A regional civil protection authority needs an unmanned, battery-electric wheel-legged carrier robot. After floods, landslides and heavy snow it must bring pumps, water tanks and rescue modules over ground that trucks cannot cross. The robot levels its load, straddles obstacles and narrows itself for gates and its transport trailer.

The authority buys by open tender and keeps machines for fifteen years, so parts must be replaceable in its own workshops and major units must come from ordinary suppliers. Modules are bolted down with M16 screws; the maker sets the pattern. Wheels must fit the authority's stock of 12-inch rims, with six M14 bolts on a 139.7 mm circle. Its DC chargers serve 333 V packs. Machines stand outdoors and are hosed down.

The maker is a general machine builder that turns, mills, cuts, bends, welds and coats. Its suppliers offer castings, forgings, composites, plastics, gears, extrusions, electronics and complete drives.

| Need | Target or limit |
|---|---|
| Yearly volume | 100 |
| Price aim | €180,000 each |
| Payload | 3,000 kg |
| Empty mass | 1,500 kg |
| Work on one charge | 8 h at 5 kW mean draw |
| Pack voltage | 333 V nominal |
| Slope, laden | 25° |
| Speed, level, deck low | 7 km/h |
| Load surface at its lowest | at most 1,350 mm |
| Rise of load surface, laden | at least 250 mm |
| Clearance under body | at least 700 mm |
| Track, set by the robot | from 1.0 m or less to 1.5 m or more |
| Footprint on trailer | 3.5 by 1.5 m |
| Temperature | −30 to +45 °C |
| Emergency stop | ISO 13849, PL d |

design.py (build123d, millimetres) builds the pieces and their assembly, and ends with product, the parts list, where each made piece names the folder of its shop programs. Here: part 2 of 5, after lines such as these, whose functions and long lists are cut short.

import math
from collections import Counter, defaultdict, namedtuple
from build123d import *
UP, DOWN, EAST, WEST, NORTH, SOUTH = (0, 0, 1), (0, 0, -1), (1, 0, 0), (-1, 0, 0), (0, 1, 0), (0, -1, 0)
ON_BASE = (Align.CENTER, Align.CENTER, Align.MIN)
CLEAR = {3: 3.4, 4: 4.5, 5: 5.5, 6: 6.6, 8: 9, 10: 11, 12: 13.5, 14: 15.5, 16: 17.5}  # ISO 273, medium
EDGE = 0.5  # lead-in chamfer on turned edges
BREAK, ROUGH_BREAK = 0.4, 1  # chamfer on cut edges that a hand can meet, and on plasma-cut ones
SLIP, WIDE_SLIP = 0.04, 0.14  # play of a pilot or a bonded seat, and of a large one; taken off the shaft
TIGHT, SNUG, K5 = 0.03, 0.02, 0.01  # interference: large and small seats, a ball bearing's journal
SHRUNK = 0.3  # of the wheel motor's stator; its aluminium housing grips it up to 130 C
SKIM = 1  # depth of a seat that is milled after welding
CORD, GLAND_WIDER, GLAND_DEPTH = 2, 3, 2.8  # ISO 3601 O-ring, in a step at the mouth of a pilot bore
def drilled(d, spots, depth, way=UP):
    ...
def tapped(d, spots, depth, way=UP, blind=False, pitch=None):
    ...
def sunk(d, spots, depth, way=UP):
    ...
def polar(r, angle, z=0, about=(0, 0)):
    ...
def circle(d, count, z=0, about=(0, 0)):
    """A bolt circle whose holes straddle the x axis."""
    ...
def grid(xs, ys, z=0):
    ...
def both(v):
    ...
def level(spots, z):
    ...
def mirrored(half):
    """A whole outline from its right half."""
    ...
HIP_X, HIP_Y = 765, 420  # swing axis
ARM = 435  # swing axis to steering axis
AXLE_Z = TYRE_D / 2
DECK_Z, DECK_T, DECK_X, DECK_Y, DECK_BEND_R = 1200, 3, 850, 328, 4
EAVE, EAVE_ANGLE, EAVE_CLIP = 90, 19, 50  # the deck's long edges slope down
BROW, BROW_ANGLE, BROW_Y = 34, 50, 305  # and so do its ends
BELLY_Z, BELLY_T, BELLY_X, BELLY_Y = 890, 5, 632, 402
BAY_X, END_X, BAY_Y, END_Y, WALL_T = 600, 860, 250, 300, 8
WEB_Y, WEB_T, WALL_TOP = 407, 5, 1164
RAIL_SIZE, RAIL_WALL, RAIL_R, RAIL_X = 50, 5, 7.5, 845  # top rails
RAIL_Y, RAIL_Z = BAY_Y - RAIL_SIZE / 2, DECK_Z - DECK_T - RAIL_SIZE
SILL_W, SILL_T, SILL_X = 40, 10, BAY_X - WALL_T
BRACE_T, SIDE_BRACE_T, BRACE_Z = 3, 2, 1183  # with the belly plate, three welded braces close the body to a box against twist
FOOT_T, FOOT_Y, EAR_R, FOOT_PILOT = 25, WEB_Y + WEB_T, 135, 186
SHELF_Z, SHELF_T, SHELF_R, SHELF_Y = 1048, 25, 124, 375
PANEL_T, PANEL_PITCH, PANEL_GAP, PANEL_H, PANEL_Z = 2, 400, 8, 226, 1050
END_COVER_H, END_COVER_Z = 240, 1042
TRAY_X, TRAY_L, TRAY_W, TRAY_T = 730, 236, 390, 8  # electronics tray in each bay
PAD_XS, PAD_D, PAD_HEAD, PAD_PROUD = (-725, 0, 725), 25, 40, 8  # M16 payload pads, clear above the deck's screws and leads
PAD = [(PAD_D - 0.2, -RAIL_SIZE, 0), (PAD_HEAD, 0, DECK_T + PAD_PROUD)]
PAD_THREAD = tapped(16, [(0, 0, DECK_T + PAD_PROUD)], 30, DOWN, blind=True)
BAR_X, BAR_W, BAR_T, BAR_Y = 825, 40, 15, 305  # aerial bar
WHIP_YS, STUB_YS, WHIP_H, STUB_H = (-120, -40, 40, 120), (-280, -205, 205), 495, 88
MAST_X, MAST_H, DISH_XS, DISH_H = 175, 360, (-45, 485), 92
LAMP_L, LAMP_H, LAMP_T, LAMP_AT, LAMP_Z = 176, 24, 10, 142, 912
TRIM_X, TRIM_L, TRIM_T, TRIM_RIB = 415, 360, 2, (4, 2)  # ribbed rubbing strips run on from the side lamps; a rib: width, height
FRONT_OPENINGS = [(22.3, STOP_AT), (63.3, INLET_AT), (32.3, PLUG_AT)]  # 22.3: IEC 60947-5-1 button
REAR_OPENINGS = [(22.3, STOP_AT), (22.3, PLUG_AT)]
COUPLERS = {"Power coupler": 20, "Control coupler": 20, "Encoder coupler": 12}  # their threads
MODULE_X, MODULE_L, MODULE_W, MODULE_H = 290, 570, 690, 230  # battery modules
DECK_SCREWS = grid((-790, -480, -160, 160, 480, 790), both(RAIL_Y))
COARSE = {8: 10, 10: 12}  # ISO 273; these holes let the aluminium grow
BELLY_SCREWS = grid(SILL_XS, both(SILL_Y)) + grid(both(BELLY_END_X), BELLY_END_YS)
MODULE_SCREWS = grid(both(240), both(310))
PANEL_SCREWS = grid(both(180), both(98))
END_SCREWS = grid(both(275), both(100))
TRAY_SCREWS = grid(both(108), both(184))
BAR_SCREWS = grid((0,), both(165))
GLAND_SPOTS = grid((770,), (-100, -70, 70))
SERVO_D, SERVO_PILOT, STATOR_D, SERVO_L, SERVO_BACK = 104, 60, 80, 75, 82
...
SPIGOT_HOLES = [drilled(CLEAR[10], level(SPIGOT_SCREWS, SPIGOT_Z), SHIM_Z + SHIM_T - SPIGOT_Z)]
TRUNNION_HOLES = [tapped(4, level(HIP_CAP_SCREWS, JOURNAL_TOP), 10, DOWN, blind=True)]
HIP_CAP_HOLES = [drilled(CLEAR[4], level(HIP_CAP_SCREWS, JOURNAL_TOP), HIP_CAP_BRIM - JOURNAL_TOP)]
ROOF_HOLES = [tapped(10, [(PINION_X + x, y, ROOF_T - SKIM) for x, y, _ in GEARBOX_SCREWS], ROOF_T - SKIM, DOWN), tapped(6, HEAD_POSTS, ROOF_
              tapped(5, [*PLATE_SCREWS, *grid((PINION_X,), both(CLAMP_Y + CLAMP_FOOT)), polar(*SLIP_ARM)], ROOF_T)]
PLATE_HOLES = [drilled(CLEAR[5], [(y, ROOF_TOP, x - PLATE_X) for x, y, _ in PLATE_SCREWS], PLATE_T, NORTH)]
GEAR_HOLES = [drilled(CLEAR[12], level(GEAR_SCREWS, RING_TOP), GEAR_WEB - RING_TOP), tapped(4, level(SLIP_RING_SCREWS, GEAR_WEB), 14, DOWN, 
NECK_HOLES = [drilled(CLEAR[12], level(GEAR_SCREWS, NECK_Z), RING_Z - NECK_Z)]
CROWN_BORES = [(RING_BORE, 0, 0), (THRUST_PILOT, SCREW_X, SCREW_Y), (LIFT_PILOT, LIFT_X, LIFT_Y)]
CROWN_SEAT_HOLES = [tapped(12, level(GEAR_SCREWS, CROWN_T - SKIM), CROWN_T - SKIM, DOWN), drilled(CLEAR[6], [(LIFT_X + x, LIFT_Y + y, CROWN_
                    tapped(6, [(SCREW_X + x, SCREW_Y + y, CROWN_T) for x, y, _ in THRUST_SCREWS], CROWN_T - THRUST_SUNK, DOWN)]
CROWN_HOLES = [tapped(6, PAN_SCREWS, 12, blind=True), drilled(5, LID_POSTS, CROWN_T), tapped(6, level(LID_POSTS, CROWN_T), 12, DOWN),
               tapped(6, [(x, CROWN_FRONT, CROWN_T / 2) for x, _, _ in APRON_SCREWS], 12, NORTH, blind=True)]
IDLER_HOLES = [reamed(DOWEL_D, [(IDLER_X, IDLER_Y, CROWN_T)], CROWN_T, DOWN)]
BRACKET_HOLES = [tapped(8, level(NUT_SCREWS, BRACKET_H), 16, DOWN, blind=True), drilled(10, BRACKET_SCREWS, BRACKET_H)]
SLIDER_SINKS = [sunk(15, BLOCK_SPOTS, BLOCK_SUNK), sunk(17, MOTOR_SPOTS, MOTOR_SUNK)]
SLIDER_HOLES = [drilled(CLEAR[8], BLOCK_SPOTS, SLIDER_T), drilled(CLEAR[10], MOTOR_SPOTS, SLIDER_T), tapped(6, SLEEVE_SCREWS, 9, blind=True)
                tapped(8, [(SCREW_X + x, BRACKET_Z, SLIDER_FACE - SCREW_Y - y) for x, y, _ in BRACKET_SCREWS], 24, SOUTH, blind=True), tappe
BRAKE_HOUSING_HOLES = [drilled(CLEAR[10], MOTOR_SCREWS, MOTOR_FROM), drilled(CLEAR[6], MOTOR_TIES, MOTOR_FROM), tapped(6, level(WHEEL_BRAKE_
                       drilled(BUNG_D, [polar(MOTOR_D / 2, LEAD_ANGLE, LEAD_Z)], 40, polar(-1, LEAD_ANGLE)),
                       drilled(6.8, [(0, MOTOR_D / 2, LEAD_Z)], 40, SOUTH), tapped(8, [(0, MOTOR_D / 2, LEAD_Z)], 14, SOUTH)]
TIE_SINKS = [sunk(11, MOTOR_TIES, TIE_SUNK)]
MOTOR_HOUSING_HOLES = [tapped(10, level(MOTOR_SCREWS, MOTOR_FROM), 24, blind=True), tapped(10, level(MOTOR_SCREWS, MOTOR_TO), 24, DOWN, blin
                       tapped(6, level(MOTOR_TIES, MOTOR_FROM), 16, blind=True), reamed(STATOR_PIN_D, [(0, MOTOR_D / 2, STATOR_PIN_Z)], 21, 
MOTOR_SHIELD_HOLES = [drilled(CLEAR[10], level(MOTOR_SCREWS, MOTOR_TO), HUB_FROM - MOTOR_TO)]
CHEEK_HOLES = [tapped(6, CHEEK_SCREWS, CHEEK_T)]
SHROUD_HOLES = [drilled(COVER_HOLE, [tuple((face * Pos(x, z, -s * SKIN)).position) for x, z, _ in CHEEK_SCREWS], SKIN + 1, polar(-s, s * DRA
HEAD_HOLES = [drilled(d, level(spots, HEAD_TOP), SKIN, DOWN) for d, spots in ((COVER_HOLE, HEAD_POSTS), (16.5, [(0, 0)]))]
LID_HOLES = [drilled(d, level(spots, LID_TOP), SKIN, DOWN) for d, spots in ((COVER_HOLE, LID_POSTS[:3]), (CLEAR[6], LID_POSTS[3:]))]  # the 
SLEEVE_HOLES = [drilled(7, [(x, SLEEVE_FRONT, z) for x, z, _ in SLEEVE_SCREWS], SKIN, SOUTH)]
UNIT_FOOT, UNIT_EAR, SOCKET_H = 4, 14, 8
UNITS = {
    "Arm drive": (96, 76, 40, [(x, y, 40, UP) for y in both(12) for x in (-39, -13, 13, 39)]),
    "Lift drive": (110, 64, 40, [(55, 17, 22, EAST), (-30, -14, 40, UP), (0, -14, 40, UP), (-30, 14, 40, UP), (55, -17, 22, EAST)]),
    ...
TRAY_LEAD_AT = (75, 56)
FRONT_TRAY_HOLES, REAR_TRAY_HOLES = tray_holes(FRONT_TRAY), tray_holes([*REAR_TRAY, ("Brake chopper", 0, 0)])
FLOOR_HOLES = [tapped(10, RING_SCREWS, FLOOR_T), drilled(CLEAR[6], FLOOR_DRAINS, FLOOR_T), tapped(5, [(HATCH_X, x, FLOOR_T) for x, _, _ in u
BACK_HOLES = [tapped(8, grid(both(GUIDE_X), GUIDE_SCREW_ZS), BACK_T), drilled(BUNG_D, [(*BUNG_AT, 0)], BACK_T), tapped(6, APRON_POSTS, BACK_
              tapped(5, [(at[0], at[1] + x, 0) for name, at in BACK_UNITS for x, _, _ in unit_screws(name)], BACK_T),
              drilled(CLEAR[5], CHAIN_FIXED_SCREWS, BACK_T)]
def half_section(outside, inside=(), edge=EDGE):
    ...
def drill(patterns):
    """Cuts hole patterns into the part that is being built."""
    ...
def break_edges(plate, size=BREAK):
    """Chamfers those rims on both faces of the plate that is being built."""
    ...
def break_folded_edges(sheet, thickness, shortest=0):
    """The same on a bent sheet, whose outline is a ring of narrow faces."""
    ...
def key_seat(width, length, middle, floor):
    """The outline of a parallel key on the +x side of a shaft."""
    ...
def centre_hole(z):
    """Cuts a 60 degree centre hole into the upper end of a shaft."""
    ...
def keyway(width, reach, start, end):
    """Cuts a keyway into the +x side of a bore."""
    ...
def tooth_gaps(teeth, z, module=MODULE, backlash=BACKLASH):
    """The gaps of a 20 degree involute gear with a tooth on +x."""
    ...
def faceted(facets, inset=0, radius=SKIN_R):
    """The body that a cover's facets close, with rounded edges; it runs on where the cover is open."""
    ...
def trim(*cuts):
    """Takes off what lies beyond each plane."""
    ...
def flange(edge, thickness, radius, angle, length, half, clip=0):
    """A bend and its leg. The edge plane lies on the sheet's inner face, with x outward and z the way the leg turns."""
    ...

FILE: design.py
def side_web_outline():
    with BuildSketch() as outline:
        Polygon(*mirrored([(BAY_X, BELLY_Z), (BAY_X, WALL_TOP)]), align=None)
        with Locations(*grid((-PANEL_PITCH, 0, PANEL_PITCH), (PANEL_Z,))):  # service windows
            RectangleRounded(290, 140, 50, mode=Mode.SUBTRACT)
        with Locations(*grid(both(LAMP_AT), (LAMP_Z,))):
            Circle(4, mode=Mode.SUBTRACT)
    return outline.sketch


def make_side_web():
    with BuildPart() as plate:
        extrude(side_web_outline(), WEB_T)
        break_edges(plate)
        drill(SIDE_WEB_HOLES)
    return plate.part


def yoke_shelf(hand):
    left, right, inner, outer = BAY_X - HIP_X, END_X - HIP_X, BAY_Y - HIP_Y, SHELF_Y - HIP_Y
    start, end = (hand * angle for angle in YOKE_SEAT_ANGLES)
    with BuildPart() as plate:
        with BuildSketch():
            Polygon((left, inner), (right, inner), (right, END_Y - HIP_Y), (0, -96), (0, outer), (left, outer), align=None)
            Circle(SHELF_R, mode=Mode.SUBTRACT)
            if hand < 0:
                mirror(about=Plane.XZ, mode=Mode.REPLACE)
        extrude(amount=SHELF_T, dir=UP)
        with BuildSketch(Plane.XY.offset(SHELF_T)):
            with BuildLine(mode=Mode.PRIVATE) as middle:
                CenterArc((0, 0), YOKE_SEAT_R, start, end - start)
            SlotArc(middle.edge(), YOKE_SEAT_W)
        extrude(amount=SKIM, dir=DOWN, mode=Mode.SUBTRACT)
        drill(SHELF_HOLES[hand])
    return plate.part


def make_yoke_shelf():
    return yoke_shelf(1)


def make_mirrored_yoke_shelf():
    return yoke_shelf(-1)


def make_hip_saddle():
    with BuildPart() as saddle:
        with BuildSketch(Plane.XZ):
            with Locations((SADDLE_R, 0)):
                Rectangle(SADDLE_T, SADDLE_H, align=(Align.MIN, Align.MIN))
        revolve(axis=Axis.Z, revolution_arc=2 * YOKE_HALF)
    return saddle.part


def make_swing_stop():
    with BuildPart() as stop:
        with BuildSketch():
            with BuildLine():
                for r in STOP_RADII:
                    CenterArc((0, 0), r, -STOP_HALF, 2 * STOP_HALF)
                for angle in both(STOP_HALF):
                    Line(*[polar(r, angle) for r in STOP_RADII])
            make_face()
        extrude(amount=STOP_T, dir=UP)
    return stop.part


def make_sill():
    with BuildPart() as bar:
        Box(2 * SILL_X, SILL_W, SILL_T, align=ON_BASE)
        drill(SILL_HOLES)
    return bar.part


def trim_section():
    width, height = TRIM_RIB
    with BuildSketch() as section:
        Rectangle(LAMP_H, TRIM_T, align=(Align.CENTER, Align.MIN))
        with GridLocations((LAMP_H - width) / 2, 0, 3, 1):
            Rectangle(width, TRIM_T + height, align=(Align.CENTER, Align.MIN))
    return section.sketch


def make_sill_trim():
    with BuildPart() as strip:
        extrude(Plane.YZ * trim_section(), TRIM_L / 2, both=True)
    return strip.part


def make_top_rail():
    with BuildPart() as tube:
        with BuildSketch(Plane.YZ):
            with Locations((0, RAIL_SIZE / 2)):
                RectangleRounded(RAIL_SIZE, RAIL_SIZE, RAIL_R)
                RectangleRounded(RAIL_SIZE - 2 * RAIL_WALL, RAIL_SIZE - 2 * RAIL_WALL, RAIL_R - RAIL_WALL, mode=Mode.SUBTRACT)
        extrude(amount=RAIL_X, both=True)
        drill(RAIL_HOLES)
    return tube.part


def make_middle_brace():
    with BuildPart() as plate:
        with BuildSketch():
            Rectangle(2 * SILL_X, 2 * (BAY_Y - RAIL_SIZE))
            Circle(70, mode=Mode.SUBTRACT)  # under a satellite aerial's stud
            with Locations(*grid(both(450), (0,))):  # windows with round ends lie over the battery's plugs
                SlotOverall(260, 200, rotation=90, mode=Mode.SUBTRACT)
        extrude(amount=BRACE_T)
    return plate.part


def make_side_brace():
    with BuildPart() as plate:
        Box(2 * SILL_X, WEB_Y - BAY_Y, SIDE_BRACE_T, align=ON_BASE)
    return plate.part


def make_payload_pad():
    with BuildPart() as pad:
        revolve(half_section(PAD), Axis.Z)
        drill([PAD_THREAD])
    return pad.part


def yoke_outline():
    flank = YOKE_HALF + math.degrees(math.acos(YOKE_R / YOKE_RIM))
    with BuildSketch() as outline:
        with BuildLine():
            ThreePointArc(polar(YOKE_RIM, -YOKE_HALF), polar(YOKE_RIM, 0), polar(YOKE_RIM, YOKE_HALF))
            ThreePointArc(polar(YOKE_R, flank), polar(YOKE_R, 180), polar(YOKE_R, -flank))
            for s in both(1):
                Line(polar(YOKE_RIM, s * YOKE_HALF), polar(YOKE_R, s * flank))
        make_face()
        fillet([v for v in outline.vertices() if v.X > 0], 15)
    return outline.sketch


def make_yoke():
    with BuildPart() as yoke:
        extrude(yoke_outline(), YOKE_T)
        break_edges(yoke, ROUGH_BREAK)
        with Locations((0, 0, YOKE_T)):
            CounterSinkHole(SEAL_D / 2, SEAL_D / 2 + EDGE, counter_sink_angle=90)
        Cylinder(YOKE_BORE / 2, JOURNAL_TOP - YOKE_Z, align=ON_BASE, mode=Mode.SUBTRACT)
        Cone(YOKE_BORE / 2 + EDGE, YOKE_BORE / 2, EDGE, align=ON_BASE, mode=Mode.SUBTRACT)
        drill(YOKE_HOLES)
    return yoke.part


def belly_outline():
    with BuildSketch() as outline:
        RectangleRounded(2 * BELLY_X, 2 * BELLY_Y, 35)
        with Locations(*grid((0,), both(250))):  # drains
            Circle(4, mode=Mode.SUBTRACT)
        with Locations(*BELLY_SCREWS):
            Circle(COARSE[10] / 2, mode=Mode.SUBTRACT)
        with Locations(*[(at + x, y) for at in both(MODULE_X) for x, y, _ in MODULE_SCREWS]):
            Circle(COARSE[8] / 2, mode=Mode.SUBTRACT)
    return outline.sketch


def make_belly_plate():
    with BuildPart() as plate:
        extrude(belly_outline(), BELLY_T)
        break_edges(plate)
    return plate.part


def deck_face():
    with BuildSketch() as face:
        Rectangle(2 * DECK_X, 2 * DECK_Y)
        for d, spots in ((PAD_HEAD + 10, grid(PAD_XS, both(RAIL_Y))), (7.5, DECK_SCREWS), (CLEAR[6], [(BAR_X, y) for _, y, _ in BAR_SCREWS]),
                         (CLEAR[8], [*grid((MAST_X, *DISH_XS), (0,)), *grid((BAR_X,), WHIP_YS)]), (12, GLAND_SPOTS)):
            with Locations(*spots):
                Circle(d / 2, mode=Mode.SUBTRACT)
    return face.sketch


def make_deck():
    with BuildPart() as deck:
        extrude(deck_face(), DECK_T)
        for s in both(1):
            add(flange(Plane((0, s * DECK_Y, 0), (0, s, 0), DOWN), DECK_T, DECK_BEND_R, EAVE_ANGLE, EAVE, DECK_X - 4, EAVE_CLIP))
            add(flange(Plane((s * DECK_X, 0, 0), (s, 0, 0), DOWN), DECK_T, DECK_BEND_R, BROW_ANGLE, BROW, BROW_Y))
        break_folded_edges(deck, DECK_T, BROW - BREAK)  # the short steps at its corners are broken too, but drawn square
    return deck.part


def side_panel_outline():
    with BuildSketch() as outline:
        RectangleRounded(PANEL_PITCH - PANEL_GAP, PANEL_H, 6)
        with Locations(*PANEL_SCREWS):
            Circle(3.5, mode=Mode.SUBTRACT)
    return outline.sketch


def make_side_panel():
    with BuildPart() as panel:
        extrude(side_panel_outline(), PANEL_T)
        break_edges(panel)
    return panel.part


def end_cover_face(openings):
    with BuildSketch() as face:
        RectangleRounded(2 * END_Y, END_COVER_H, 10)
        with Locations(*END_SCREWS):
            Circle(3.5, mode=Mode.SUBTRACT)
        for d, (across, height) in openings:
            with Locations((across, height - END_COVER_Z)):
                Circle(d / 2, mode=Mode.SUBTRACT)
    return face.sketch


def make_front_cover():
    with BuildPart() as cover:
        extrude(end_cover_face(FRONT_OPENINGS), PANEL_T)
        break_edges(cover)
    return cover.part


def make_rear_cover():
    with BuildPart() as cover:
        extrude(end_cover_face(REAR_OPENINGS), PANEL_T)
        break_edges(cover)
    return cover.part


def tray(holes, sockets=()):
    with BuildPart() as plate:
        with BuildSketch():
            RectangleRounded(TRAY_L, TRAY_W, 8)
            with Locations(*TRAY_SCREWS):
                Circle(3.5, mode=Mode.SUBTRACT)
            with Locations(TRAY_LEAD_AT):
                Circle(6, mode=Mode.SUBTRACT)
            for x, y, *_ in sockets:  # of a unit that hangs underneath
                with Locations((x, -y)):
                    Circle(12, mode=Mode.SUBTRACT)
        extrude(amount=TRAY_T)
        drill(holes)
    return plate.part


def make_front_tray():
    return tray(FRONT_TRAY_HOLES)


def make_rear_tray():
    return tray(REAR_TRAY_HOLES, UNITS["Brake chopper"][3])


def make_aerial_bar():
    with BuildPart() as bar:
        Box(BAR_W, 2 * BAR_Y, BAR_T, align=ON_BASE)
        break_edges(bar)
        drill(BAR_HOLES)
    return bar.part


def make_node_board():
    with BuildPart() as board:
        with BuildSketch():
            Rectangle(BOARD_L, BOARD_W)
            with Locations(*BOARD_SCREWS):
                Circle(1.6, mode=Mode.SUBTRACT)
        extrude(amount=BOARD_T)
    return board.part


# ======== Servo
def make_servo_housing():
    with BuildPart() as housing:
        revolve(half_section(*SERVO_HOUSING), Axis.Z)
        drill(SERVO_HOUSING_HOLES + SERVO_GLAND_HOLES)
    return housing.part


def make_servo_shield():
    with BuildPart() as shield:
        revolve(half_section(*SERVO_SHIELD), Axis.Z)
        drill(SERVO_SHIELD_HOLES)
    return shield.part


def make_servo_shaft():
    flat, start, end = SERVO_FLAT
    with BuildPart() as shaft:
        revolve(half_section(SERVO_SHAFT), Axis.Z)
        centre_hole(SERVO_SHAFT[-1][2])
        extrude(key_seat(*SERVO_KEY), 5, mode=Mode.SUBTRACT)
        with Locations((flat + 2, 0, start)):
            Box(4, 12, end - start, align=ON_BASE, mode=Mode.SUBTRACT)
    return shaft.part


# ======== Arm
def make_barrel():
    width, depth, edges = BARREL_GROOVES
    with BuildPart() as barrel:
        revolve(half_section(*BARREL), Axis.Z)
        with BuildSketch(Plane.XZ):
            with Locations(*grid((BARREL_D / 2,), edges)):
                Rectangle(2 * depth, width, align=(Align.CENTER, Align.MIN))
        revolve(axis=Axis.Z, mode=Mode.SUBTRACT)
        chamfer(barrel.edges(Select.LAST).filter_by(GeomType.CIRCLE).group_by(SortBy.RADIUS)[-1], BREAK)
        drill(BARREL_HOLES)
    return barrel.part


def splines(d, width):
    with BuildSketch() as star:
        for k in range(SPLINES // 2):
            Rectangle(d, width, rotation=k * 360 / SPLINES)
    return star.sketch


def make_hip_spigot():
    with BuildPart() as spigot:
        revolve(half_section(*SPIGOT), Axis.Z)
        extrude(Pos(0, 0, SPLINE_Z) * splines(SPLINE_D, SPLINE_W), SPLINE_TOP - SPLINE_Z, mode=Mode.SUBTRACT)
        drill(SPIGOT_HOLES)
    return spigot.part


def make_seal_track():
    with BuildPart() as track:
        with BuildSketch():
            Circle(TRACK_D / 2)
            Circle(TRACK_BORE / 2, mode=Mode.SUBTRACT)
        extrude(amount=TRACK_T)
        chamfer(track.faces().sort_by(Axis.Z)[-1].outer_wire().edges(), BREAK)
    return track.part


def make_trunnion():
    with BuildPart() as trunnion:
        revolve(half_section(*TRUNNION), Axis.Z)
        drill(TRUNNION_HOLES)
    return trunnion.part


def make_hip_cap():
    with BuildPart() as cap:
        revolve(half_section(*HIP_CAP), Axis.Z)
        drill(HIP_CAP_HOLES)
    return cap.part


def arm_plan(half, end):
    """The arm's box from above, from the barrel's skin out to x = end."""
    slope = math.tan(math.radians(SIDE_SPLAY))
    root = 64 - ARM
    with BuildSketch() as plan:
        Polygon(*[(x, s * (half + x * slope)) for x, s in ((root, -1), (end, -1), (end, 1), (root, 1))], align=None)
        with Locations((-ARM, 0)):
            Circle(BARREL_D / 2, mode=Mode.SUBTRACT)
    return plan.sketch


def floor_outline():
    with BuildSketch() as outline:
        add(arm_plan(FLOOR_HALF, 0))
        with Locations((-ARM, 0)):
            Polygon((0, 0), polar(HORN_R, -HORN_ANGLE), (108, -104), (108, 104), polar(HORN_R, HORN_ANGLE), align=None)
            Circle(COLLAR_D / 2, mode=Mode.SUBTRACT)
        Polygon(*[(x, -y) for x, y in FLOOR_NOSE], *FLOOR_NOSE[::-1], align=None)
        Circle(FLOOR_BORE / 2, mode=Mode.SUBTRACT)
    return outline.sketch


def floor_pocket():
    with BuildSketch() as pocket:
        with Locations((FLOOR_POCKET_X, 0)):
            RectangleRounded(*FLOOR_POCKET)
    return pocket.sketch


def make_arm_floor():
    with BuildPart() as floor:
        extrude(floor_outline(), FLOOR_T)
        break_edges(floor)
        Cylinder(RING_SEAT_D / 2, SKIM, align=ON_BASE, mode=Mode.SUBTRACT)
        extrude(floor_pocket(), FLOOR_T - FLOOR_WEB, mode=Mode.SUBTRACT)
        chamfer(floor.edges(Select.LAST).group_by(Axis.Z)[0], BREAK)
        with Locations(*[Plane(spot, z_dir=DOWN).location for spot in RELIEFS]):
            CounterSinkHole(RELIEF_D / 2, RELIEF_D / 2 + BREAK, counter_sink_angle=90)
        drill(FLOOR_HOLES)
    return floor.part


def roof_outline():
    with BuildSketch() as outline:
        add(arm_plan(SIDE_IN + SIDE_T, ROOF_END))
        Circle(ROOF_BAY_R, mode=Mode.SUBTRACT)  # lets a driver reach the gear's screws
        Rectangle(-PINION_X, ROOF_GAP, align=(Align.MAX, Align.CENTER), mode=Mode.SUBTRACT)
        with Locations((HATCH_X, 0)):
            RectangleRounded(HATCH_L, HATCH_W, 20, mode=Mode.SUBTRACT)
    return outline.sketch


def make_arm_roof():
    with BuildPart() as roof:
        extrude(roof_outline(), ROOF_T)
        break_edges(roof)
        with Locations((PINION_X, 0, ROOF_T)):
            CounterBoreHole(GEARBOX_D / 2, GEARBOX_SEAT_D / 2, SKIM)
        drill(ROOF_HOLES)
    return roof.part


def make_arm_side():
    splay = math.radians(SIDE_SPLAY)
    root, heel = (math.sqrt((d / 2) ** 2 - (SIDE_IN - ARM * math.sin(splay)) ** 2) - ARM * math.cos(splay) for d in (BARREL_D, COLLAR_D))
    height, step = ROOF_Z - FLOOR_TOP, COLLAR_TOP + SIDE_GAP - FLOOR_TOP
    with BuildPart() as side:
        with BuildSketch():
            Polygon((heel, 0), (SIDE_END, 0), (SIDE_END, 8), (ROOF_END + 12, height), (root, height), (root, step), (heel, step), align=None)
        extrude(amount=SIDE_T)
    return side.part


def connector_face():
    with BuildSketch() as face:
        Polygon(*mirrored([(WING_HALF, PLATE_BEND_Z), (WING_HALF, WING_TOP), (PLATE_HALF, WING_TOP), (PLATE_HALF, PLATE_TOP)]), align=None)
        _, shoulders, top = face.vertices().group_by(Axis.Y)
        fillet([*top, *[v for v in shoulders if abs(v.X) > PLATE_HALF + 1]], 5)
        for y, d in zip(CAP_LEAD_YS, COUPLERS.values()):
            with Locations((y, CAP_LEAD_Z)):
                Circle(d / 2 + 0.25, mode=Mode.SUBTRACT)
    return face.sketch

def make_connector_plate():
    with BuildPart() as plate:
        extrude(connector_face(), PLATE_T)
        add(flange(Plane((0, PLATE_BEND_Z, 0), SOUTH, DOWN), PLATE_T, PLATE_T, 90, PLATE_FOOT, WING_HALF, WING_CLIP))
        drill(PLATE_HOLES)
    return plate.part


def make_steering_gear():
    with BuildPart() as gear:
        revolve(half_section(*GEAR), Axis.Z)
        extrude(tooth_gaps(GEAR_TEETH, GEAR_Z), GEAR_TOP - GEAR_Z, dir=UP, mode=Mode.SUBTRACT)
        drill(GEAR_HOLES)
    return gear.part


def make_steering_pinion():
    with BuildPart() as pinion:
        revolve(half_section(*PINION), Axis.Z)
        extrude(tooth_gaps(PINION_TEETH, GEAR_Z), PINION_TOP - GEAR_Z, dir=UP, mode=Mode.SUBTRACT)
        with Locations((0, 0, GEAR_Z)):
            Box(2 * PINION_KEYWAY[1], PINION_KEYWAY[0], PINION_TOP - GEAR_Z, align=ON_BASE, mode=Mode.SUBTRACT)
    return pinion.part


def head_opening():
    back, width = HEAD_SLOT
    with BuildSketch() as opening:
        with Locations((PINION_X, 0)):
            Circle(HEAD_HOLE_R)
            RectangleRounded(PINION_X - back, width, 10, align=(Align.MAX, Align.CENTER))
    return opening.sketch


def make_head_cover():
    with BuildPart() as cover:
        add(faceted(HEAD))
        add(faceted(HEAD, SKIN), mode=Mode.SUBTRACT)
        trim(((0, 0, HEAD_Z), DOWN), ((HEAD_BACK, 0, 0), WEST), HEAD_TRIM)
        extrude(Pos(0, 0, HEAD_TOP) * head_opening(), -SKIN, mode=Mode.SUBTRACT)
        drill(HEAD_HOLES)
    return cover.part


def make_motor_cap():
    with BuildPart() as cap:
        add(faceted(CAP, 0, CAP_R))
        add(faceted(CAP, SKIN, CAP_R), mode=Mode.SUBTRACT)
        trim(((0, 0, HEAD_TOP), DOWN))
        with BuildSketch(Plane.YZ.offset(CAP_BACK)) as notch:
            Polygon(*mirrored(CAP_NOTCH), align=None)
            fillet(notch.vertices().group_by(Axis.Y)[-1], CAP_R)
        extrude(amount=2 * SKIN, both=True, mode=Mode.SUBTRACT)
    return cap.part


# ======== Upright
def make_neck():
    with BuildPart() as neck:
        revolve(half_section(*NECK), Axis.Z)
        drill(NECK_HOLES)
    return neck.part


def crown_outline():
    with BuildSketch() as outline:
        Polygon(*mirrored([(CROWN_HALF, CROWN_FRONT), (CROWN_HALF, BACK_Y - BACK_T)]), align=None)
        Circle(CROWN_R)
        fillet([v for v in outline.vertices() if abs(v.X) < CROWN_R and v.Y > 1], CROWN_BLEND)
        with Locations((SCREW_X, SCREW_Y)):  # a tongue reaches through the back plate, over the ball screw
            Circle(TONGUE_W / 2)
            Rectangle(TONGUE_W, TONGUE_W, align=(Align.CENTER, Align.MAX))
        for d, x, y in CROWN_BORES:
            with Locations((x, y)):
                Circle(d / 2, mode=Mode.SUBTRACT)
    return outline.sketch


def make_crown():
    with BuildPart() as crown:
        extrude(crown_outline(), CROWN_T)
        with Locations((0, 0, CROWN_T - SKIM)):
            Cylinder(NECK_SEAT_D / 2, SKIM, align=ON_BASE, mode=Mode.SUBTRACT)
        with Locations((SCREW_X, SCREW_Y)):
            Cylinder(THRUST_POCKET / 2, THRUST_SUNK, align=ON_BASE, mode=Mode.SUBTRACT)
        drill(CROWN_HOLES + CROWN_SEAT_HOLES + IDLER_HOLES)
    return crown.part


def lift_gear_gaps():
    return tooth_gaps(LIFT_TEETH, LIFT_GEAR_Z, LIFT_MODULE, LIFT_BACKLASH)


def make_lift_gear():
    with BuildPart() as gear:
        revolve(half_section(*LIFT_GEAR), Axis.Z)
        extrude(lift_gear_gaps(), LIFT_GEAR_TOP - LIFT_GEAR_Z, dir=UP, mode=Mode.SUBTRACT)
        keyway(*LIFT_KEYWAY, LIFT_HUB_Z, LIFT_GEAR_TOP)
    return gear.part


def make_lift_idler():
    with BuildPart() as gear:
        revolve(half_section(*IDLER), Axis.Z)
        extrude(lift_gear_gaps(), LIFT_GEAR_TOP - LIFT_GEAR_Z, dir=UP, mode=Mode.SUBTRACT)
    return gear.part


def rail_seats():
    with BuildSketch() as seats:
        with Locations(*grid(both(GUIDE_X), (GUIDE_Z + GUIDE_L / 2,))):
            SlotOverall(GUIDE_L, GUIDE_W + 0.2, rotation=90)
    return seats.sketch


def make_upright_rib():
    with BuildPart() as rib:
        with BuildSketch():
            Polygon((0, RIB_Z), (25, RIB_Z), (RIB_W, RIB_Z + 45), (RIB_W, CROWN_Z - 100), (20, CROWN_TOP - 8), (0, CROWN_TOP - 8), align=None)
        extrude(amount=RIB_T)
    return rib.part


def make_stop_block():
    with BuildPart() as block:
        Box(*STOP_BLOCK, align=(Align.CENTER, Align.MIN, Align.MIN))
        drill(STOP_BLOCK_HOLES)
    return block.part


def back_outline():
    with BuildSketch() as outline:
        Polygon(*mirrored([(RIB_X - 10, AXLE_Z), (RIB_X + RIB_T + 4, RIB_Z - 5), (CROWN_HALF, 400), (CROWN_HALF, CROWN_TOP)]), align=None)
        with Locations((0, AXLE_Z)):
            Circle(ARCH_R, mode=Mode.SUBTRACT)
        with Locations((SCREW_X, CROWN_TOP)):
            Rectangle(TONGUE_W + 2, 2 * CROWN_T, mode=Mode.SUBTRACT)
    return outline.sketch


def make_back_plate():
    with BuildPart() as plate:
        extrude(back_outline(), BACK_T)
        break_edges(plate)
        extrude(rail_seats(), SKIM, mode=Mode.SUBTRACT)
        with BuildSketch():
            with Locations(BACK_POCKET_AT):
                RectangleRounded(*BACK_POCKET)
        extrude(amount=BACK_POCKET_DEPTH, mode=Mode.SUBTRACT)
        drill(BACK_HOLES)
    return plate.part


def cheek_outline():
    with BuildSketch() as outline:
        Polygon((0, 400), (12, 400), (24, 470), (55, 525), (CHEEK_W - 1, 565), (CHEEK_W - 1, CROWN_Z), (0, CROWN_Z), align=None)
    return outline.sketch


def make_cheek():
    with BuildPart() as cheek:
        extrude(cheek_outline(), CHEEK_T)
        break_edges(cheek)
        drill(CHEEK_HOLES)
    return cheek.part


def apron_face():
    with BuildSketch() as face:
        Polygon(*mirrored([(APRON_HALF, APRON_Z), (APRON_HALF, APRON_Z + 8), (224, APRON_Z + 8), (224, CROWN_TOP + 5), (178, LID_TOP - SKIN), (RING_D / 2, LID_TOP - SKIN),
                           (RING_D / 2, RING_Z - 2), (CROWN_R, RING_Z - 2), (CROWN_R, CROWN_TOP + 1), (CROWN_R + CROWN_BLEND, CROWN_TOP + 1), (CROWN_R + CROWN_BLEND, CROWN_Z - 1),
                           (50, CROWN_Z - 1), (50, CROWN_Z - PAN_H + SKIN)]), align=None)
        with Locations(*APRON_SCREWS, *APRON_POSTS):
            Circle(3.5, mode=Mode.SUBTRACT)
    return face.sketch


def make_apron():
    with BuildPart() as apron:
        extrude(apron_face(), APRON_T)
        add(flange(Plane((0, APRON_Z, 0), SOUTH, DOWN), APRON_T, APRON_R, 90, APRON_FLOOR, APRON_HALF))
        break_folded_edges(apron, APRON_T)
    return apron.part


def pan_hollow():
    """The room inside the crown pan, round its three screw wells."""
    with BuildPart() as room:
        with Locations((0, 0, SKIN)):
            Cone(CROWN_R - 9 - SKIN, CROWN_R - SKIN, PAN_H - SKIN, align=ON_BASE)
        with Locations(*PAN_SCREWS):
            Cone(10.5, 9.5, PAN_H, align=ON_BASE, mode=Mode.SUBTRACT)
        fillet(room.edges().group_by(Axis.Z)[0], PAN_CORNER)
    return room.part


def make_crown_pan():
    with BuildPart() as pan:
        Cone(CROWN_R - 10, CROWN_R, PAN_H, align=ON_BASE)
        with Locations(*PAN_SCREWS):
            Cone(8, 7, PAN_H - SKIN, align=ON_BASE, mode=Mode.SUBTRACT)
        fillet(pan.edges().group_by(Axis.Z)[-2], PAN_CORNER)
        fillet(pan.edges().group_by(Axis.Z)[0], PAN_CORNER + SKIN)
        add(pan_hollow(), mode=Mode.SUBTRACT)
        trim(((0, CROWN_FRONT - APRON_T - 0.3, PAN_H), (0, 1, -TAPER)))
        with Locations(*PAN_SCREWS):
            Cylinder(3.5, PAN_H, align=ON_BASE, mode=Mode.SUBTRACT)
        Cylinder(3, SKIN, align=ON_BASE, mode=Mode.SUBTRACT)  # drain
    return pan.part


def make_crown_lid():
    with BuildPart() as lid:
        add(faceted(LID))
        add(faceted(LID, SKIN), mode=Mode.SUBTRACT)
        trim(((0, 0, LID_Z), DOWN), ((0, CROWN_FRONT + 0.5, 0), SOUTH))
        with Locations((0, 0, LID_Z)):
            Cylinder(LID_NECK_R, LID_TOP - LID_Z, align=ON_BASE, mode=Mode.SUBTRACT)
        drill(LID_HOLES)
    return lid.part


def shroud_body(inset):
    with BuildPart() as body:
        for facets in SHROUD:
            add(faceted(facets, inset, SHROUD_R))
    return body.part


def shroud_gap():
    """The gap between the shroud's tips, through which the slider's cover runs out."""
    with BuildSketch() as gap:
        with Locations((0, SHROUD_HEM)):
            RectangleRounded(2 * SHROUD_GAP, SHROUD_HEM - SHROUD_TIP + 30, 8, align=(Align.CENTER, Align.MAX))
    return gap.sketch


def make_shroud():
    with BuildPart() as shroud:
        add(shroud_body(0))
        add(shroud_body(SKIN), mode=Mode.SUBTRACT)
        trim(((0, SHROUD_BACK, 0), SOUTH), ((0, 0, SHROUD_TOP), UP), ((0, 0, SHROUD_TIP), DOWN), SHROUD_TRIM)
        extrude(Plane.XZ * shroud_gap(), -SHROUD_FRONT, mode=Mode.SUBTRACT)
        drill(SHROUD_HOLES)
    return shroud.part


# ======== Slider and wheel motor
def slider_outline():
    with BuildSketch() as outline:
        Polygon(*mirrored([polar(MOTOR_D / 2 + 2, -11, about=(0, AXLE_Z))[:2], (SLIDER_HALF, 560), (SLIDER_HALF, SLIDER_TOP)]), align=None)
        with Locations((0, AXLE_Z)):
            Circle(MOTOR_D / 2 + 2)
        with Locations((0, SLIDER_TOP)):
            Rectangle(2 * NOTCH_HALF, 2 * (SLIDER_TOP - BRACKET_Z), mode=Mode.SUBTRACT)
            SlotOverall(2 * (SLIDER_TOP - FORK_Z), FORK_W, rotation=90, mode=Mode.SUBTRACT)
        fillet(outline.vertices().sort_by_distance((-NOTCH_HALF, BRACKET_Z))[0], 60)
        with Locations((NOTCH_HALF, BRACKET_Z + NOTCH_RELIEF / 2)):  # where the cutter runs out of the bracket's ledge
            Circle(NOTCH_RELIEF / 2, mode=Mode.SUBTRACT)
    return outline.sketch


def slider_pockets():
    """The pockets in the slider's inner face as (x, z, width, length, depth): for the blocks, the motor's flange, the ball screw and its nut."""
    spans = [(s * SLIDER_HALF, 2 * BLOCK_W, REBATE_Z, SLIDER_TOP + MILL_R, REBATE) for s in both(1)]
    spans += [(0, 2 * SLIDER_HALF - 40, AXLE_Z - MOTOR_D / 2 - 4, MOTOR_STEP_Z, MOTOR_Y - SLIDER_Y)]
    spans += [(SCREW_X, d + 4, z, BRACKET_Z + MILL_R + 2, SCREW_Y + d / 2 + gap - SLIDER_Y)
              for d, gap, z in ((SCREW_D, SCREW_GAP, MOTOR_STEP_Z + 20), (NUT_D, NUT_GAP, BRACKET_Z + BRACKET_H + NUT_FLANGE - NUT_L - MILL_R))]
    return [(x, (low + high) / 2, width, high - low, depth) for x, width, low, high, depth in spans]


def make_slider():
    with BuildPart() as slider:
        extrude(slider_outline(), SLIDER_T)
        break_edges(slider)
        for x, z, width, length, depth in slider_pockets():
            with BuildSketch(Plane.XY.offset(SLIDER_T)):
                with Locations((x, z)):
                    RectangleRounded(width, length, MILL_R)
            extrude(amount=-depth, mode=Mode.SUBTRACT)
        for d, y in MOTOR_SEATS:
            with Locations((0, AXLE_Z, SLIDER_FACE - y)):
                Cylinder(d / 2, SLIDER_T, align=ON_BASE, mode=Mode.SUBTRACT)
        ledge = slider.faces().filter_by(Plane.XY).sort_by_distance((0, AXLE_Z - MOTOR_D / 2, SLIDER_T))[0]
        chamfer(ledge.outer_wire().edges().sort_by(Axis.Y)[:3], BREAK)  # runs out just short of the step's wall
        drill(SLIDER_SINKS)
        chamfer(slider.faces().sort_by(Axis.Z)[0].inner_wires().edges(), BREAK)
        drill(SLIDER_HOLES)
    return slider.part


def make_nut_bracket():
    with BuildPart() as bracket:
        with Locations((BRACKET_XS[0], BRACKET_YS[0])):
            Box(BRACKET_XS[1] - BRACKET_XS[0], BRACKET_YS[1] - BRACKET_YS[0], BRACKET_H, align=(Align.MIN,) * 3)
        Cylinder(NUT_D / 2, BRACKET_H, align=ON_BASE, mode=Mode.SUBTRACT)
        drill(BRACKET_HOLES)
    return bracket.part


def make_slider_cover():
    with BuildPart() as cover:
        add(faceted(SLEEVE))
        add(faceted(SLEEVE, SKIN), mode=Mode.SUBTRACT)
        trim(((0, SLEEVE_BACK, 0), SOUTH), ((0, 0, SLEEVE_TOP), UP), ((0, 0, SLEEVE_Z), DOWN))
        drill(SLEEVE_HOLES)
    return cover.part


def lead_window():
    r, *size = LEAD_WINDOW
    with BuildSketch() as window:
        with PolarLocations(r, 1, LEAD_ANGLE):
            RectangleRounded(*size)
    return window.sketch


def make_brake_housing():
    with BuildPart() as housing:
        revolve(half_section(*BRAKE_HOUSING), Axis.Z)
        extrude(Pos(0, 0, LEAD_Z) * lead_window(), MOTOR_FROM, mode=Mode.SUBTRACT)
        drill(BRAKE_HOUSING_HOLES + TIE_SINKS)
    return housing.part


def make_wheel_motor_housing():
    with BuildPart() as housing:
        revolve(half_section(*MOTOR_HOUSING), Axis.Z)
        drill(MOTOR_HOUSING_HOLES)
    return housing.part


def make_stator_ring():
    with BuildPart() as ring:
        revolve(half_section(*STATOR_RING), Axis.Z)
    return ring.part


def make_wheel_motor_shield():
    with BuildPart() as shield:
        revolve(half_section(*MOTOR_SHIELD), Axis.Z)
        drill(MOTOR_SHIELD_HOLES)
    return shield.part


def make_wheel_motor_shaft():
    with BuildPart() as shaft:
        revolve(half_section(MOTOR_SHAFT), Axis.Z)
        centre_hole(MOTOR_SHAFT[-1][2])
        for key in MOTOR_KEYS:
            extrude(key_seat(*key), 6, mode=Mode.SUBTRACT)
    return shaft.part


# ======== Bought parts. Fasteners, keys, numbered bearings and rails have their catalogue sizes.
SERVO_SOCKET = tapped(6, SERVO_TIES, 12, DOWN)  # on each gearbox's motor face
LIFT_CASE_HOLES = [SERVO_SOCKET, tapped(6, level(LIFT_SCREWS, -LIFT_BOX_L), 14)]
LIFT_KEY, PINION_KEY = (6, 22, 857, 6.5), (12, 40, 968, 15)
SHAFT_END_HOLES = [tapped(8, [(0, 0, SHAFT_END)], 20, DOWN)]
BLOCK_HOLES = [tapped(8, level(BLOCK_SCREWS, GUIDE_H), 12, DOWN)]
# For towing, the cap on each hub is turned over: its dome pushes in a rod, which uncouples the sun gear from motor and brake
HUB_END, HUB_CAP_T, HUB_DOME_D, HUB_DOME_H, HUB_CAP_SCREWS = 288, 3, 24, 10, circle(44, 2)
HUB_HOLES = [tapped(14, level(WHEEL_BOLTS, HUB_FACE), 22, DOWN), tapped(6, level(HUB_CAP_SCREWS, HUB_END), 12, DOWN)]
MODULE_HOLES = [tapped(8, MODULE_SCREWS, 18)]
MODULE_POLES = [(x, y, MODULE_H) for x, y in ((200, -110), (200, 110), (200, 0))]
THRUST_SEAT = THRUST_Z + 7
IDLER_PIN_HOLES = [tapped(8, [(0, 0, IDLER_PIN_TOP)], 14, DOWN)]
CHAIN_FOOT_T, CHAIN_LUG_T = 10, 4
CHAIN_HOLES = [tapped(5, [(x, BACK_Y, z) for x, z, _ in CHAIN_FIXED_SCREWS], CHAIN_FOOT_T, NORTH)]
BOX_L, BOX_W, BOX_H, _ = UNITS["Node box"]
BOX_HOLES = [tapped(3, level(BOARD_SCREWS, BOX_FLOOR), 6, DOWN), tapped(3, level(BOX_SCREWS, BOX_H), 9, DOWN)]
MOTOR_FACE = [(26, -31, -9), (22, -9, -7), (SERVO_PILOT, -7, -GLAND_DEPTH), (SERVO_PILOT + GLAND_WIDER, -GLAND_DEPTH, 0)]
EYE_SHANK = 24


def turned(outside, inside=(), holes=(), key=None, way=None, edge=EDGE):
    """A round bought part with its holes, and a key seat or a keyway."""
    with BuildPart() as part:
        revolve(half_section(outside, inside, edge), Axis.Z)
        drill(holes)
        if key:
            extrude(key_seat(*key), 10, mode=Mode.SUBTRACT)
        if way:
            keyway(*way, outside[0][1], outside[-1][2])
    return part.part


def make_screw(kind, d, length):
    """ISO 4762 cap screw, ISO 7380 button screw or ISO 4017 bolt."""
    across, socket = {3: (5.5, 2.5), 4: (7, 3), 5: (8.5, 4), 6: (10, 5), 8: (13, 6), 10: (16, 8), 12: (18, 10), 14: (21, 12), 16: (24, 14)}[d]
    with BuildPart() as screw:
        Cylinder(d / 2, length, align=(Align.CENTER, Align.CENTER, Align.MAX))
        if kind == "Hex":
            with BuildSketch():
                RegularPolygon(across / 2, 6, major_radius=False)
            extrude(amount=0.63 * d)
        else:
            top = d if kind == "Cap" else 0.55 * d
            if kind == "Cap":
                Cylinder(across / 2, top, align=ON_BASE)
            else:
                Cone(0.875 * d, 0.5 * d, top, align=ON_BASE)
            with BuildSketch(Plane.XY.offset(top)):
                RegularPolygon((socket - (kind == "Button")) / 2, 6, major_radius=False)
            extrude(amount=-0.55 * top, mode=Mode.SUBTRACT)
    return screw.part


def make_flange_bolt(d, length):
    """DIN 6921 hexagon bolt with flange."""
    across, head, flange_d, rim = {8: (13, 8.1, 18, 1.2), 10: (15, 9.2, 22.3, 1.5)}[d]
    with BuildPart() as bolt:
        Cylinder(d / 2, length, align=(Align.CENTER, Align.CENTER, Align.MAX))
        Cylinder(flange_d / 2, rim, align=ON_BASE)
        with Locations((0, 0, rim)):
            Cone(flange_d / 2, d / 2, 1.5 * rim, align=ON_BASE)
        with BuildSketch():
            RegularPolygon(across / 2, 6, major_radius=False)
        extrude(amount=head)
    return bolt.part


def make_pin(d, length):
    return turned([(d, 0, length)], edge=1)


def make_key(width, length, middle, floor):
    with BuildPart() as key:
        extrude(key_seat(width, length, middle, floor), {8: 7, 12: 8}.get(width, width))
    return key.part


def make_nut(d, across, height):
    with BuildPart() as nut:
        with BuildSketch():
            RegularPolygon(across / 2, 6, major_radius=False)
            Circle(d / 2, mode=Mode.SUBTRACT)
        extrude(amount=height)
    return nut.part


def post_thread(d, length):
    return tapped(d, [(0, 0, length)], min(length - 1, 2.5 * d), DOWN)


def make_post(d, length):
    """Hexagon spacer with a stud below and a thread above."""
    with BuildPart() as post:
        with BuildSketch():
            RegularPolygon(d * 5 / 6, 6, major_radius=False)
        extrude(amount=length)
        Cylinder(d / 2, d + 2, align=(Align.CENTER, Align.CENTER, Align.MAX))
        drill([post_thread(d, length)])
    return post.part


def make_ring(bore, d, width, edge=0.3):
    return turned([(d, 0, width)], [(bore, 0, width)], edge=edge)


def make_inner_ring(bore, d, width):
    """A bearing's inner ring, with its raceway between two shoulders."""
    shoulder = width / 4
    return turned([(d, 0, shoulder), (d - 2, shoulder, width - shoulder), (d, width - shoulder, width)], [(bore, 0, width)], edge=0.3)


def make_outer_ring(inner_d, d, width):
    """A bearing's outer ring, with its rolling elements and seals set back from the faces."""
    race, shoulder = (inner_d + d) / 2, width / 4 + 0.05
    return turned([(d, 0, width)], [(race, 0, 0.6), (inner_d + 0.1, 0.6, shoulder), (inner_d - 1.9, shoulder, width - shoulder),
                                    (inner_d + 0.1, width - shoulder, width - 0.6), (race, width - 0.6, width)], edge=0.2)


def make_cup(inner_d, d, width, cup_width):
    """A tapered roller bearing's cup, with the rollers and cage that stand out under it."""
    with BuildPart() as cup:
        add(make_outer_ring(inner_d, d, width))
        revolve(half_section([(d, 0, width - cup_width)], [(d - 8, 0, width - cup_width)], 0), Axis.Z, mode=Mode.SUBTRACT)
    return cup.part


def raceway(depth):
    """Radius of the upper hip bearing's raceway at that depth under the cup's back, and its height over the cone's."""
    return RACE_D / 2 + depth * math.tan(math.radians(RACE_ANGLE)), JOURNAL_TOP - JOURNAL_Z - depth


def make_hip_cup():
    """The upper hip bearing's cup, which lifts off its cone."""
    (small, back), (large, front) = raceway(0), raceway(CUP_W)
    with BuildPart() as cup:
        with BuildSketch(Plane.XZ) as section:
            Polygon((large, front), (CUP_D / 2, front), (CUP_D / 2, back), (small, back), align=None)
            chamfer(section.vertices().group_by(Axis.X)[-1], EDGE)
        revolve(axis=Axis.Z)
    return cup.part


def make_hip_cone():
    """Its cone; rollers and cage are drawn as one with it"""
    (small, high), (large, low) = raceway(2), raceway(CUP_W - 2)
    (back, front), bore, width, gap = (d / 2 for d in CONE_FACES), JOURNAL_D / 2, JOURNAL_TOP - JOURNAL_Z, ROLLER_PLAY / 2
    with BuildPart() as cone:
        with BuildSketch(Plane.XZ) as section:
            Polygon((bore, 0), (back, 0), (back, low), (large - gap, low), (small - gap, high), (front, high), (front, width), (bore, width), align=None)
            chamfer(section.vertices().group_by(Axis.X)[0], EDGE)
        revolve(axis=Axis.Z)
    return cone.part


def make_v_ring(seat):
    """As stretched on its seat; the lip stands 0.4 into its track, and so presses."""
    bore, rim, tip = seat / 2 - 0.2, seat / 2 + V_RING_WALL, V_RING_H + 0.4
    with BuildPart() as ring:
        with BuildSketch(Plane.XZ):
            Polygon((bore, 0), (rim, 0), (rim, 4.5), (bore + 2.5, 4.5), (rim, tip - 1.5), (rim, tip), (rim - 1.5, tip), (bore, V_RING_SEAT), align=None)
        revolve(axis=Axis.Z)
    return ring.part

def make_wave_spring(bore, d, start, end):
    """It stands 0.2 higher than its room, and so presses."""
    strip = 0.4
    with BuildPart() as spring:
        with BuildSketch(Plane.XZ):
            with BuildLine():
                waves = [Spline(*[(k * d / 4, z + (end - start + 0.2 - strip) * (k % 2)) for k in range(-4, 5)], tangents=[(1, 0), (1, 0)]) for z in (start - 0.1, start - 0.1 + strip)]
                for t in (0, 1):
                    Line(waves[0] @ t, waves[1] @ t)
            make_face()
        extrude(amount=d, both=True)
        revolve(half_section([(d, start - 1, end + 1)], [(bore, start - 1, end + 1)], 0), Axis.Z, mode=Mode.INTERSECT)
    return spring.part


def make_o_ring(bore):
    with BuildPart() as ring:
        Torus((bore + CORD) / 2, CORD / 2)
    return ring.part


def make_servo_stator():
    return turned([(72, 14, 21), (STATOR_D - SLIP, 21, 61), (72, 61, 68)], [(54, 14, 21), (50, 21, 61), (54, 61, 68)])


def make_servo_rotor():
    return turned([(49, 21, 61)], [(20, 21, 61)])


def make_servo_brake():
    with BuildPart() as brake:
        add(turned([(76, SERVO_BACK, 107)], [(22, SERVO_BACK, 86), (56, 86, 92), (22, 92, 107)], [drilled(CLEAR[4], level(SERVO_BRAKE_SCREWS, SERVO_BACK), 25)]))
        with BuildSketch(Plane.XZ):
            with Locations(*grid((BRAKE_RING / 2,), (SERVO_BACK, 107))):
                Rectangle(GLAND_DEPTH, 2 * FACE_GROOVE, align=(Align.MIN, Align.CENTER))
        revolve(axis=Axis.Z, mode=Mode.SUBTRACT)
    return brake.part


def make_servo_brake_disc():
    with BuildPart() as disc:
        revolve(half_section([(20, 83, 86.2), (54, 86.2, 91.8), (20, 91.8, 98)], [(12, 83, 98)], 0), Axis.Z)
        with Locations((SERVO_FLAT[0] + 1.02, 0, 83)):
            Box(2, 9, 15, align=ON_BASE)
    return disc.part


def make_servo_encoder():
    return turned([(76, 107, 109), (42, 109, 122)], holes=[drilled(18.4, [(0, 0, 107)], 12), drilled(CLEAR[4], level(SERVO_BRAKE_SCREWS, 107), 2)])


def make_encoder_magnet():
    return turned([(18, 106, 118)], [(8, 106, 118)])


def make_gearbox_input():
    return turned([(25.9, -31, -9.1), (21.9, -9.1, -7)], [(14, -31, -7)], way=(5, 9.3))


def make_swing_reducer_case():
    seat, rim = REDUCER_SEAT - SWING_SERVO_Z, LOW_Z + LOW_W - SWING_SERVO_Z  # the rim backs the lower bearing's cup
    step = BARREL_SEAT_TOP - 1 - SWING_SERVO_Z
    return turned([(226, rim, step), (REDUCER_D, step, seat), (REDUCER_PILOT - WIDE_SLIP, seat, 0)], [(212, rim, rim + 2), (156.1, rim + 2, -45), (164.1, -45, -31), *MOTOR_FACE],
                  [SERVO_SOCKET, drilled(CLEAR[10], level(CASE_SCREWS, seat), REDUCER_GRIP, DOWN), sunk(18, level(CASE_SCREWS, rim), seat - rim - REDUCER_GRIP)])


def make_swing_reducer_output():
    start, end = SPLINE_Z + 1, SPLINE_TOP + 2
    with BuildPart() as output:
        revolve(half_section([(SPLINE_BORE - 0.6, start, end), (156, end, SWING_SERVO_Z - 44.9), (164, SWING_SERVO_Z - 44.9, SWING_SERVO_Z - 31.2)]), Axis.Z)
        extrude(Pos(0, 0, start) * splines(SPLINE_D - 0.8, SPLINE_W - WIDE_SLIP), end - start)
    return output.part


def make_hip_shim():
    return turned([(SPIGOT_D, SHIM_Z, SHIM_Z + SHIM_T)], [(FOOT_PILOT + 1, SHIM_Z, SHIM_Z + SHIM_T)], SPIGOT_HOLES, edge=0)


def make_end_cap():
    return turned([(SPIGOT_CAP_D + 0.4, SPIGOT_Z, SPLINE_Z)])


def make_steering_gearbox_case():
    seat = ROOF_TOP - SKIM - STEER_SERVO_Z
    with BuildPart() as case:
        add(turned([(GEARBOX_D - SLIP, -103, seat), (GEARBOX_FLANGE, seat, seat + 10), (110, seat + 10, 0)], [(48.1, -103, -90), (90.1, -90, -31), *MOTOR_FACE],
                   [SERVO_SOCKET, drilled(CLEAR[10], level(GEARBOX_SCREWS, seat), 10)]))
        trim(*[(Vector(way) * GEARBOX_FLATS / 2, way) for way in (EAST, NORTH, WEST, SOUTH)])
    return case.part


def make_steering_gearbox_output():
    d = PINION_BORE - SLIP
    with BuildPart() as output:
        add(turned([(d, GEAR_Z - 4.2, GEAR_Z - 1.8), (37.5, GEAR_Z - 1.8, GEAR_Z), (d, GEAR_Z, PINION_TOP), (48, PINION_TOP, STEER_SERVO_Z - 89.8), (90, STEER_SERVO_Z - 89.8, STEER_SERVO_Z - 31.2)], edge=0.2))
        for turn in (0, 180):
            extrude(Rot(0, 0, turn) * key_seat(*PINION_KEY), 10, mode=Mode.SUBTRACT)
    return output.part


def make_circlip():
    with BuildPart() as clip:
        with BuildSketch():
            Circle(23.5)
            Circle(18.75, mode=Mode.SUBTRACT)
            Rectangle(30, 5, align=(Align.MIN, Align.CENTER), mode=Mode.SUBTRACT)
        extrude(amount=-1.75)
    return clip.part


def make_slewing_bearing_outer_ring():
    return turned([(RING_D, RING_Z, RING_TOP), (FLOOR_BORE - WIDE_SLIP, RING_TOP, RING_TOP + 4)], [(178.1, RING_Z, 894), (208.1, 894, 908), (178.1, 908, RING_TOP + 4)],
                  [drilled(CLEAR[10], level(RING_SCREWS, RING_Z), RING_W), sunk(17, level(RING_SCREWS, RING_Z), RING_SUNK)])


def make_slewing_bearing_inner_ring():
    return turned([(178, RING_Z, 894.05), (208, 894.05, 907.95), (178, 907.95, RING_TOP)], [(RING_BORE, RING_Z, RING_TOP)], [drilled(CLEAR[12], level(GEAR_SCREWS, RING_Z), RING_W)])


def make_slip_ring_rotor():
    with BuildPart() as rotor:
        add(turned([(CABLE_BORE - 0.3, SLIP_RING_Z, GEAR_WEB), (124, GEAR_WEB, GEAR_WEB + UNIT_FOOT)], holes=[drilled(CLEAR[4], level(SLIP_RING_SCREWS, GEAR_WEB), UNIT_FOOT)]))
        drill([drilled(50.1, [(0, 0, SLIP_RING_Z + 10)], GEAR_WEB - SLIP_RING_Z)])
        with Locations(*SLIP_OUTLETS):
            Cylinder(9, 2 * SOCKET_H)
    return rotor.part


def make_slip_ring_stator():
    reach, angle = SLIP_ARM
    with BuildPart() as stator:
        revolve(half_section([(50, SLIP_RING_Z + 10.2, GEAR_WEB + 5), (2 * SLIP_HEAD_R, GEAR_WEB + 5, ROOF_TOP + CLAMP_T)]), Axis.Z)
        with BuildSketch(Plane.XY.offset(ROOF_TOP)):
            with Locations(polar(reach / 2, angle)):
                SlotCenterToCenter(reach, 16, rotation=angle)
        extrude(amount=CLAMP_T)
        with Locations(*[Plane(spot, z_dir=way).location for spot, way in SLIP_INLETS]):
            Cylinder(9, SOCKET_H, align=ON_BASE)
        drill([drilled(CLEAR[5], [polar(reach, angle, ROOF_TOP)], CLAMP_T)])
    return stator.part


def make_lift_gearbox_case():
    return turned([(LIFT_PILOT - SLIP, -67, -LIFT_BOX_L), (SERVO_D, -LIFT_BOX_L, 0)], [(28.1, -67, -50), (70.1, -50, -31), *MOTOR_FACE], LIFT_CASE_HOLES)


def make_lift_gearbox_output():
    face = CROWN_Z - LIFT_BOX_L
    return turned([(70, face + 31.2, face + 49.8), (28, face + 49.8, LIFT_HUB_Z), (LIFT_BORE - SLIP, LIFT_HUB_Z, SHAFT_END)], holes=SHAFT_END_HOLES, key=LIFT_KEY)


def make_idler_pin():
    return turned([(DOWEL_D + SNUG, IDLER_PIN_TOP - IDLER_PIN_L, IDLER_PIN_TOP)], holes=IDLER_PIN_HOLES)


def make_ball_screw():
    steps = [(SCREW_D, SCREW_Z, THRUST_Z), (25, THRUST_Z, LIFT_HUB_Z - 1), (LIFT_BORE - SLIP, LIFT_HUB_Z - 1, SHAFT_END - 1), (LIFT_BORE, SHAFT_END - 1, SCREW_TOP)]
    return turned(steps, key=LIFT_KEY)  # without its ball track


def make_shaft_nut():
    with BuildPart() as nut:
        add(turned([(32, 0, 6), (27, 6, SHAFT_NUT_H)], [(LIFT_BORE, 0, SHAFT_NUT_H)]))
        with PolarLocations(16, 4):
            Box(4, 4, 6, align=ON_BASE, mode=Mode.SUBTRACT)
    return nut.part


def make_ball_nut():
    with BuildPart() as nut:
        add(turned([(NUT_D - SLIP, NUT_FLANGE - NUT_L, 0), (80, 0, NUT_FLANGE)], [(SCREW_D + 0.1, NUT_FLANGE - NUT_L, NUT_FLANGE)], [drilled(CLEAR[8], NUT_SCREWS, NUT_FLANGE)]))
        trim(((0, 31, 0), NORTH), ((0, -31, 0), SOUTH))
    return nut.part


def make_thrust_bearing_outer_ring():
    with BuildPart() as ring:
        add(turned([(THRUST_D, THRUST_Z, THRUST_TOP), (THRUST_PILOT - SLIP, THRUST_TOP, THRUST_TOP + 4)], [(38.1, THRUST_Z, 822), (46.1, 822, 830), (38.1, 830, THRUST_TOP + 4)],
                   [drilled(CLEAR[6], level(THRUST_SCREWS, THRUST_Z), THRUST_W), sunk(11, level(THRUST_SCREWS, THRUST_Z), THRUST_SEAT - THRUST_Z)]))
        trim(((0, 31, 0), NORTH), ((0, -31, 0), SOUTH))
    return ring.part


def make_thrust_bearing_inner_ring():
    return turned([(38, THRUST_Z, 822.05), (46, 822.05, 829.95), (38, 829.95, LIFT_HUB_Z)], [(25, THRUST_Z, LIFT_HUB_Z)])


def guide_section(play=0):
    with BuildSketch(Plane.XZ) as sketch:
        Polygon(*mirrored([(x + play, z) for x, z in ((14, 0), (14, 9), (10, 13), (10, 16), (14, 20), (14, GUIDE_W + play))]), align=None)
    return sketch.sketch


def make_guide_rail():
    spots = grid((0,), [z - GUIDE_Z for z in GUIDE_SCREW_ZS], GUIDE_W)
    with BuildPart() as rail:
        extrude(guide_section(), GUIDE_L, dir=NORTH)
        drill([drilled(CLEAR[8], spots, GUIDE_W, DOWN), drilled(14, spots, 12, DOWN)])
    return rail.part


def make_guide_block():
    with BuildPart() as block:
        with Locations((0, 0, 6)):
            Box(BLOCK_W, 70, GUIDE_H - 6, align=ON_BASE)
            Box(BLOCK_W - 2, 109, GUIDE_H - 8, align=ON_BASE)  # end caps with wipers
        extrude(guide_section(0.04), 56, both=True, mode=Mode.SUBTRACT)
        drill(BLOCK_HOLES)
    return block.part


def make_buffer():
    return turned([(8, -10, 0), (BUFFER_D, 0, BUFFER_H)])


def chain_section(x, z):
    with BuildSketch(Plane((x, CHAIN_Y, z))) as section:
        Rectangle(CHAIN_H, CHAIN_W)
        Rectangle(CHAIN_H - 2 * CHAIN_WALL, CHAIN_W - 2 * CHAIN_WALL, mode=Mode.SUBTRACT)
    return section.sketch


def make_energy_chain_loop():
    # The chain is drawn without its links, as a standing and a travelling half; its loop really rolls down by half the stroke
    (x, low, _), (_, high, _) = CHAIN_FIXED_SCREWS
    with BuildPart() as chain:
        extrude(chain_section(CHAIN_X + CHAIN_R, CHAIN_FIXED_Z), CHAIN_TOP - CHAIN_FIXED_Z)
        revolve(chain_section(CHAIN_X + CHAIN_R, CHAIN_TOP), Axis((CHAIN_X, 0, CHAIN_TOP), SOUTH), 180)
        with Locations((x, BACK_Y + CHAIN_FOOT_T / 2, (low + high) / 2)):
            Box(20, CHAIN_FOOT_T, 22)
        drill(CHAIN_HOLES)
    return chain.part


def make_energy_chain_run():
    (x, low, _), (_, high, _) = CHAIN_MOVING_SCREWS
    with BuildPart() as chain:
        extrude(chain_section(CHAIN_X - CHAIN_R, CHAIN_MOVING_Z), CHAIN_TOP - CHAIN_MOVING_Z - 1)
        with Locations((x, SLIDER_Y - CHAIN_LUG_T / 2, (low + high) / 2)):
            Box(20, CHAIN_LUG_T, 22)
        drill([drilled(CLEAR[5], [(x, SLIDER_Y, z) for z in (low, high)], CHAIN_LUG_T, SOUTH)])
    return chain.part


def make_wheel_motor_stator():
    with BuildPart() as stator:
        revolve(half_section([(184, 62, 75), (WHEEL_STATOR_D + SHRUNK, 75, 153), (184, 153, 165)], [(154, 62, 75), (150, 75, 153), (154, 153, 165)]), Axis.Z)
        with Locations((0, MOTOR_D / 2 - STATOR_PIN_L - 0.5, STATOR_PIN_Z)):
            Box(STATOR_PIN_D + 0.1, 10, 100, align=(Align.CENTER, Align.MIN, Align.CENTER), mode=Mode.SUBTRACT)
    return stator.part


def make_vent_plug():
    return turned([(8, -10, 0), (13, 0, 7)], edge=1)


def make_wheel_motor_rotor():
    return turned([(148, 75, 153)], [(38, 75, 153)], [drilled(30, circle(88, 6, 75), 78)])


def make_wheel_brake():
    return turned([(150, 10, 42)], [(38, 10, 24), (116, 24, 32), (38, 32, 42)], [drilled(CLEAR[6], level(WHEEL_BRAKE_SCREWS, 10), 32)])


def make_wheel_brake_disc():
    return turned([(36, 16, 24.2), (114, 24.2, 31.8), (36, 31.8, 43)], [(22, 16, 43)], way=(6, 13.8))


def make_resolver_stator():
    notch = drilled(16, [polar(BRAKE_BORE / 2, LEAD_ANGLE, 8)], 2)  # for its lead
    return turned([(52, -2, 8), (BRAKE_BORE - WIDE_SLIP, 8, 10)], [(30.6, -2, 10)], [drilled(CLEAR[6], level(WHEEL_BRAKE_SCREWS, 8), 2), notch])


def make_resolver_rotor():
    return turned([(30, -1, 12)], [(12, -1, 12)])
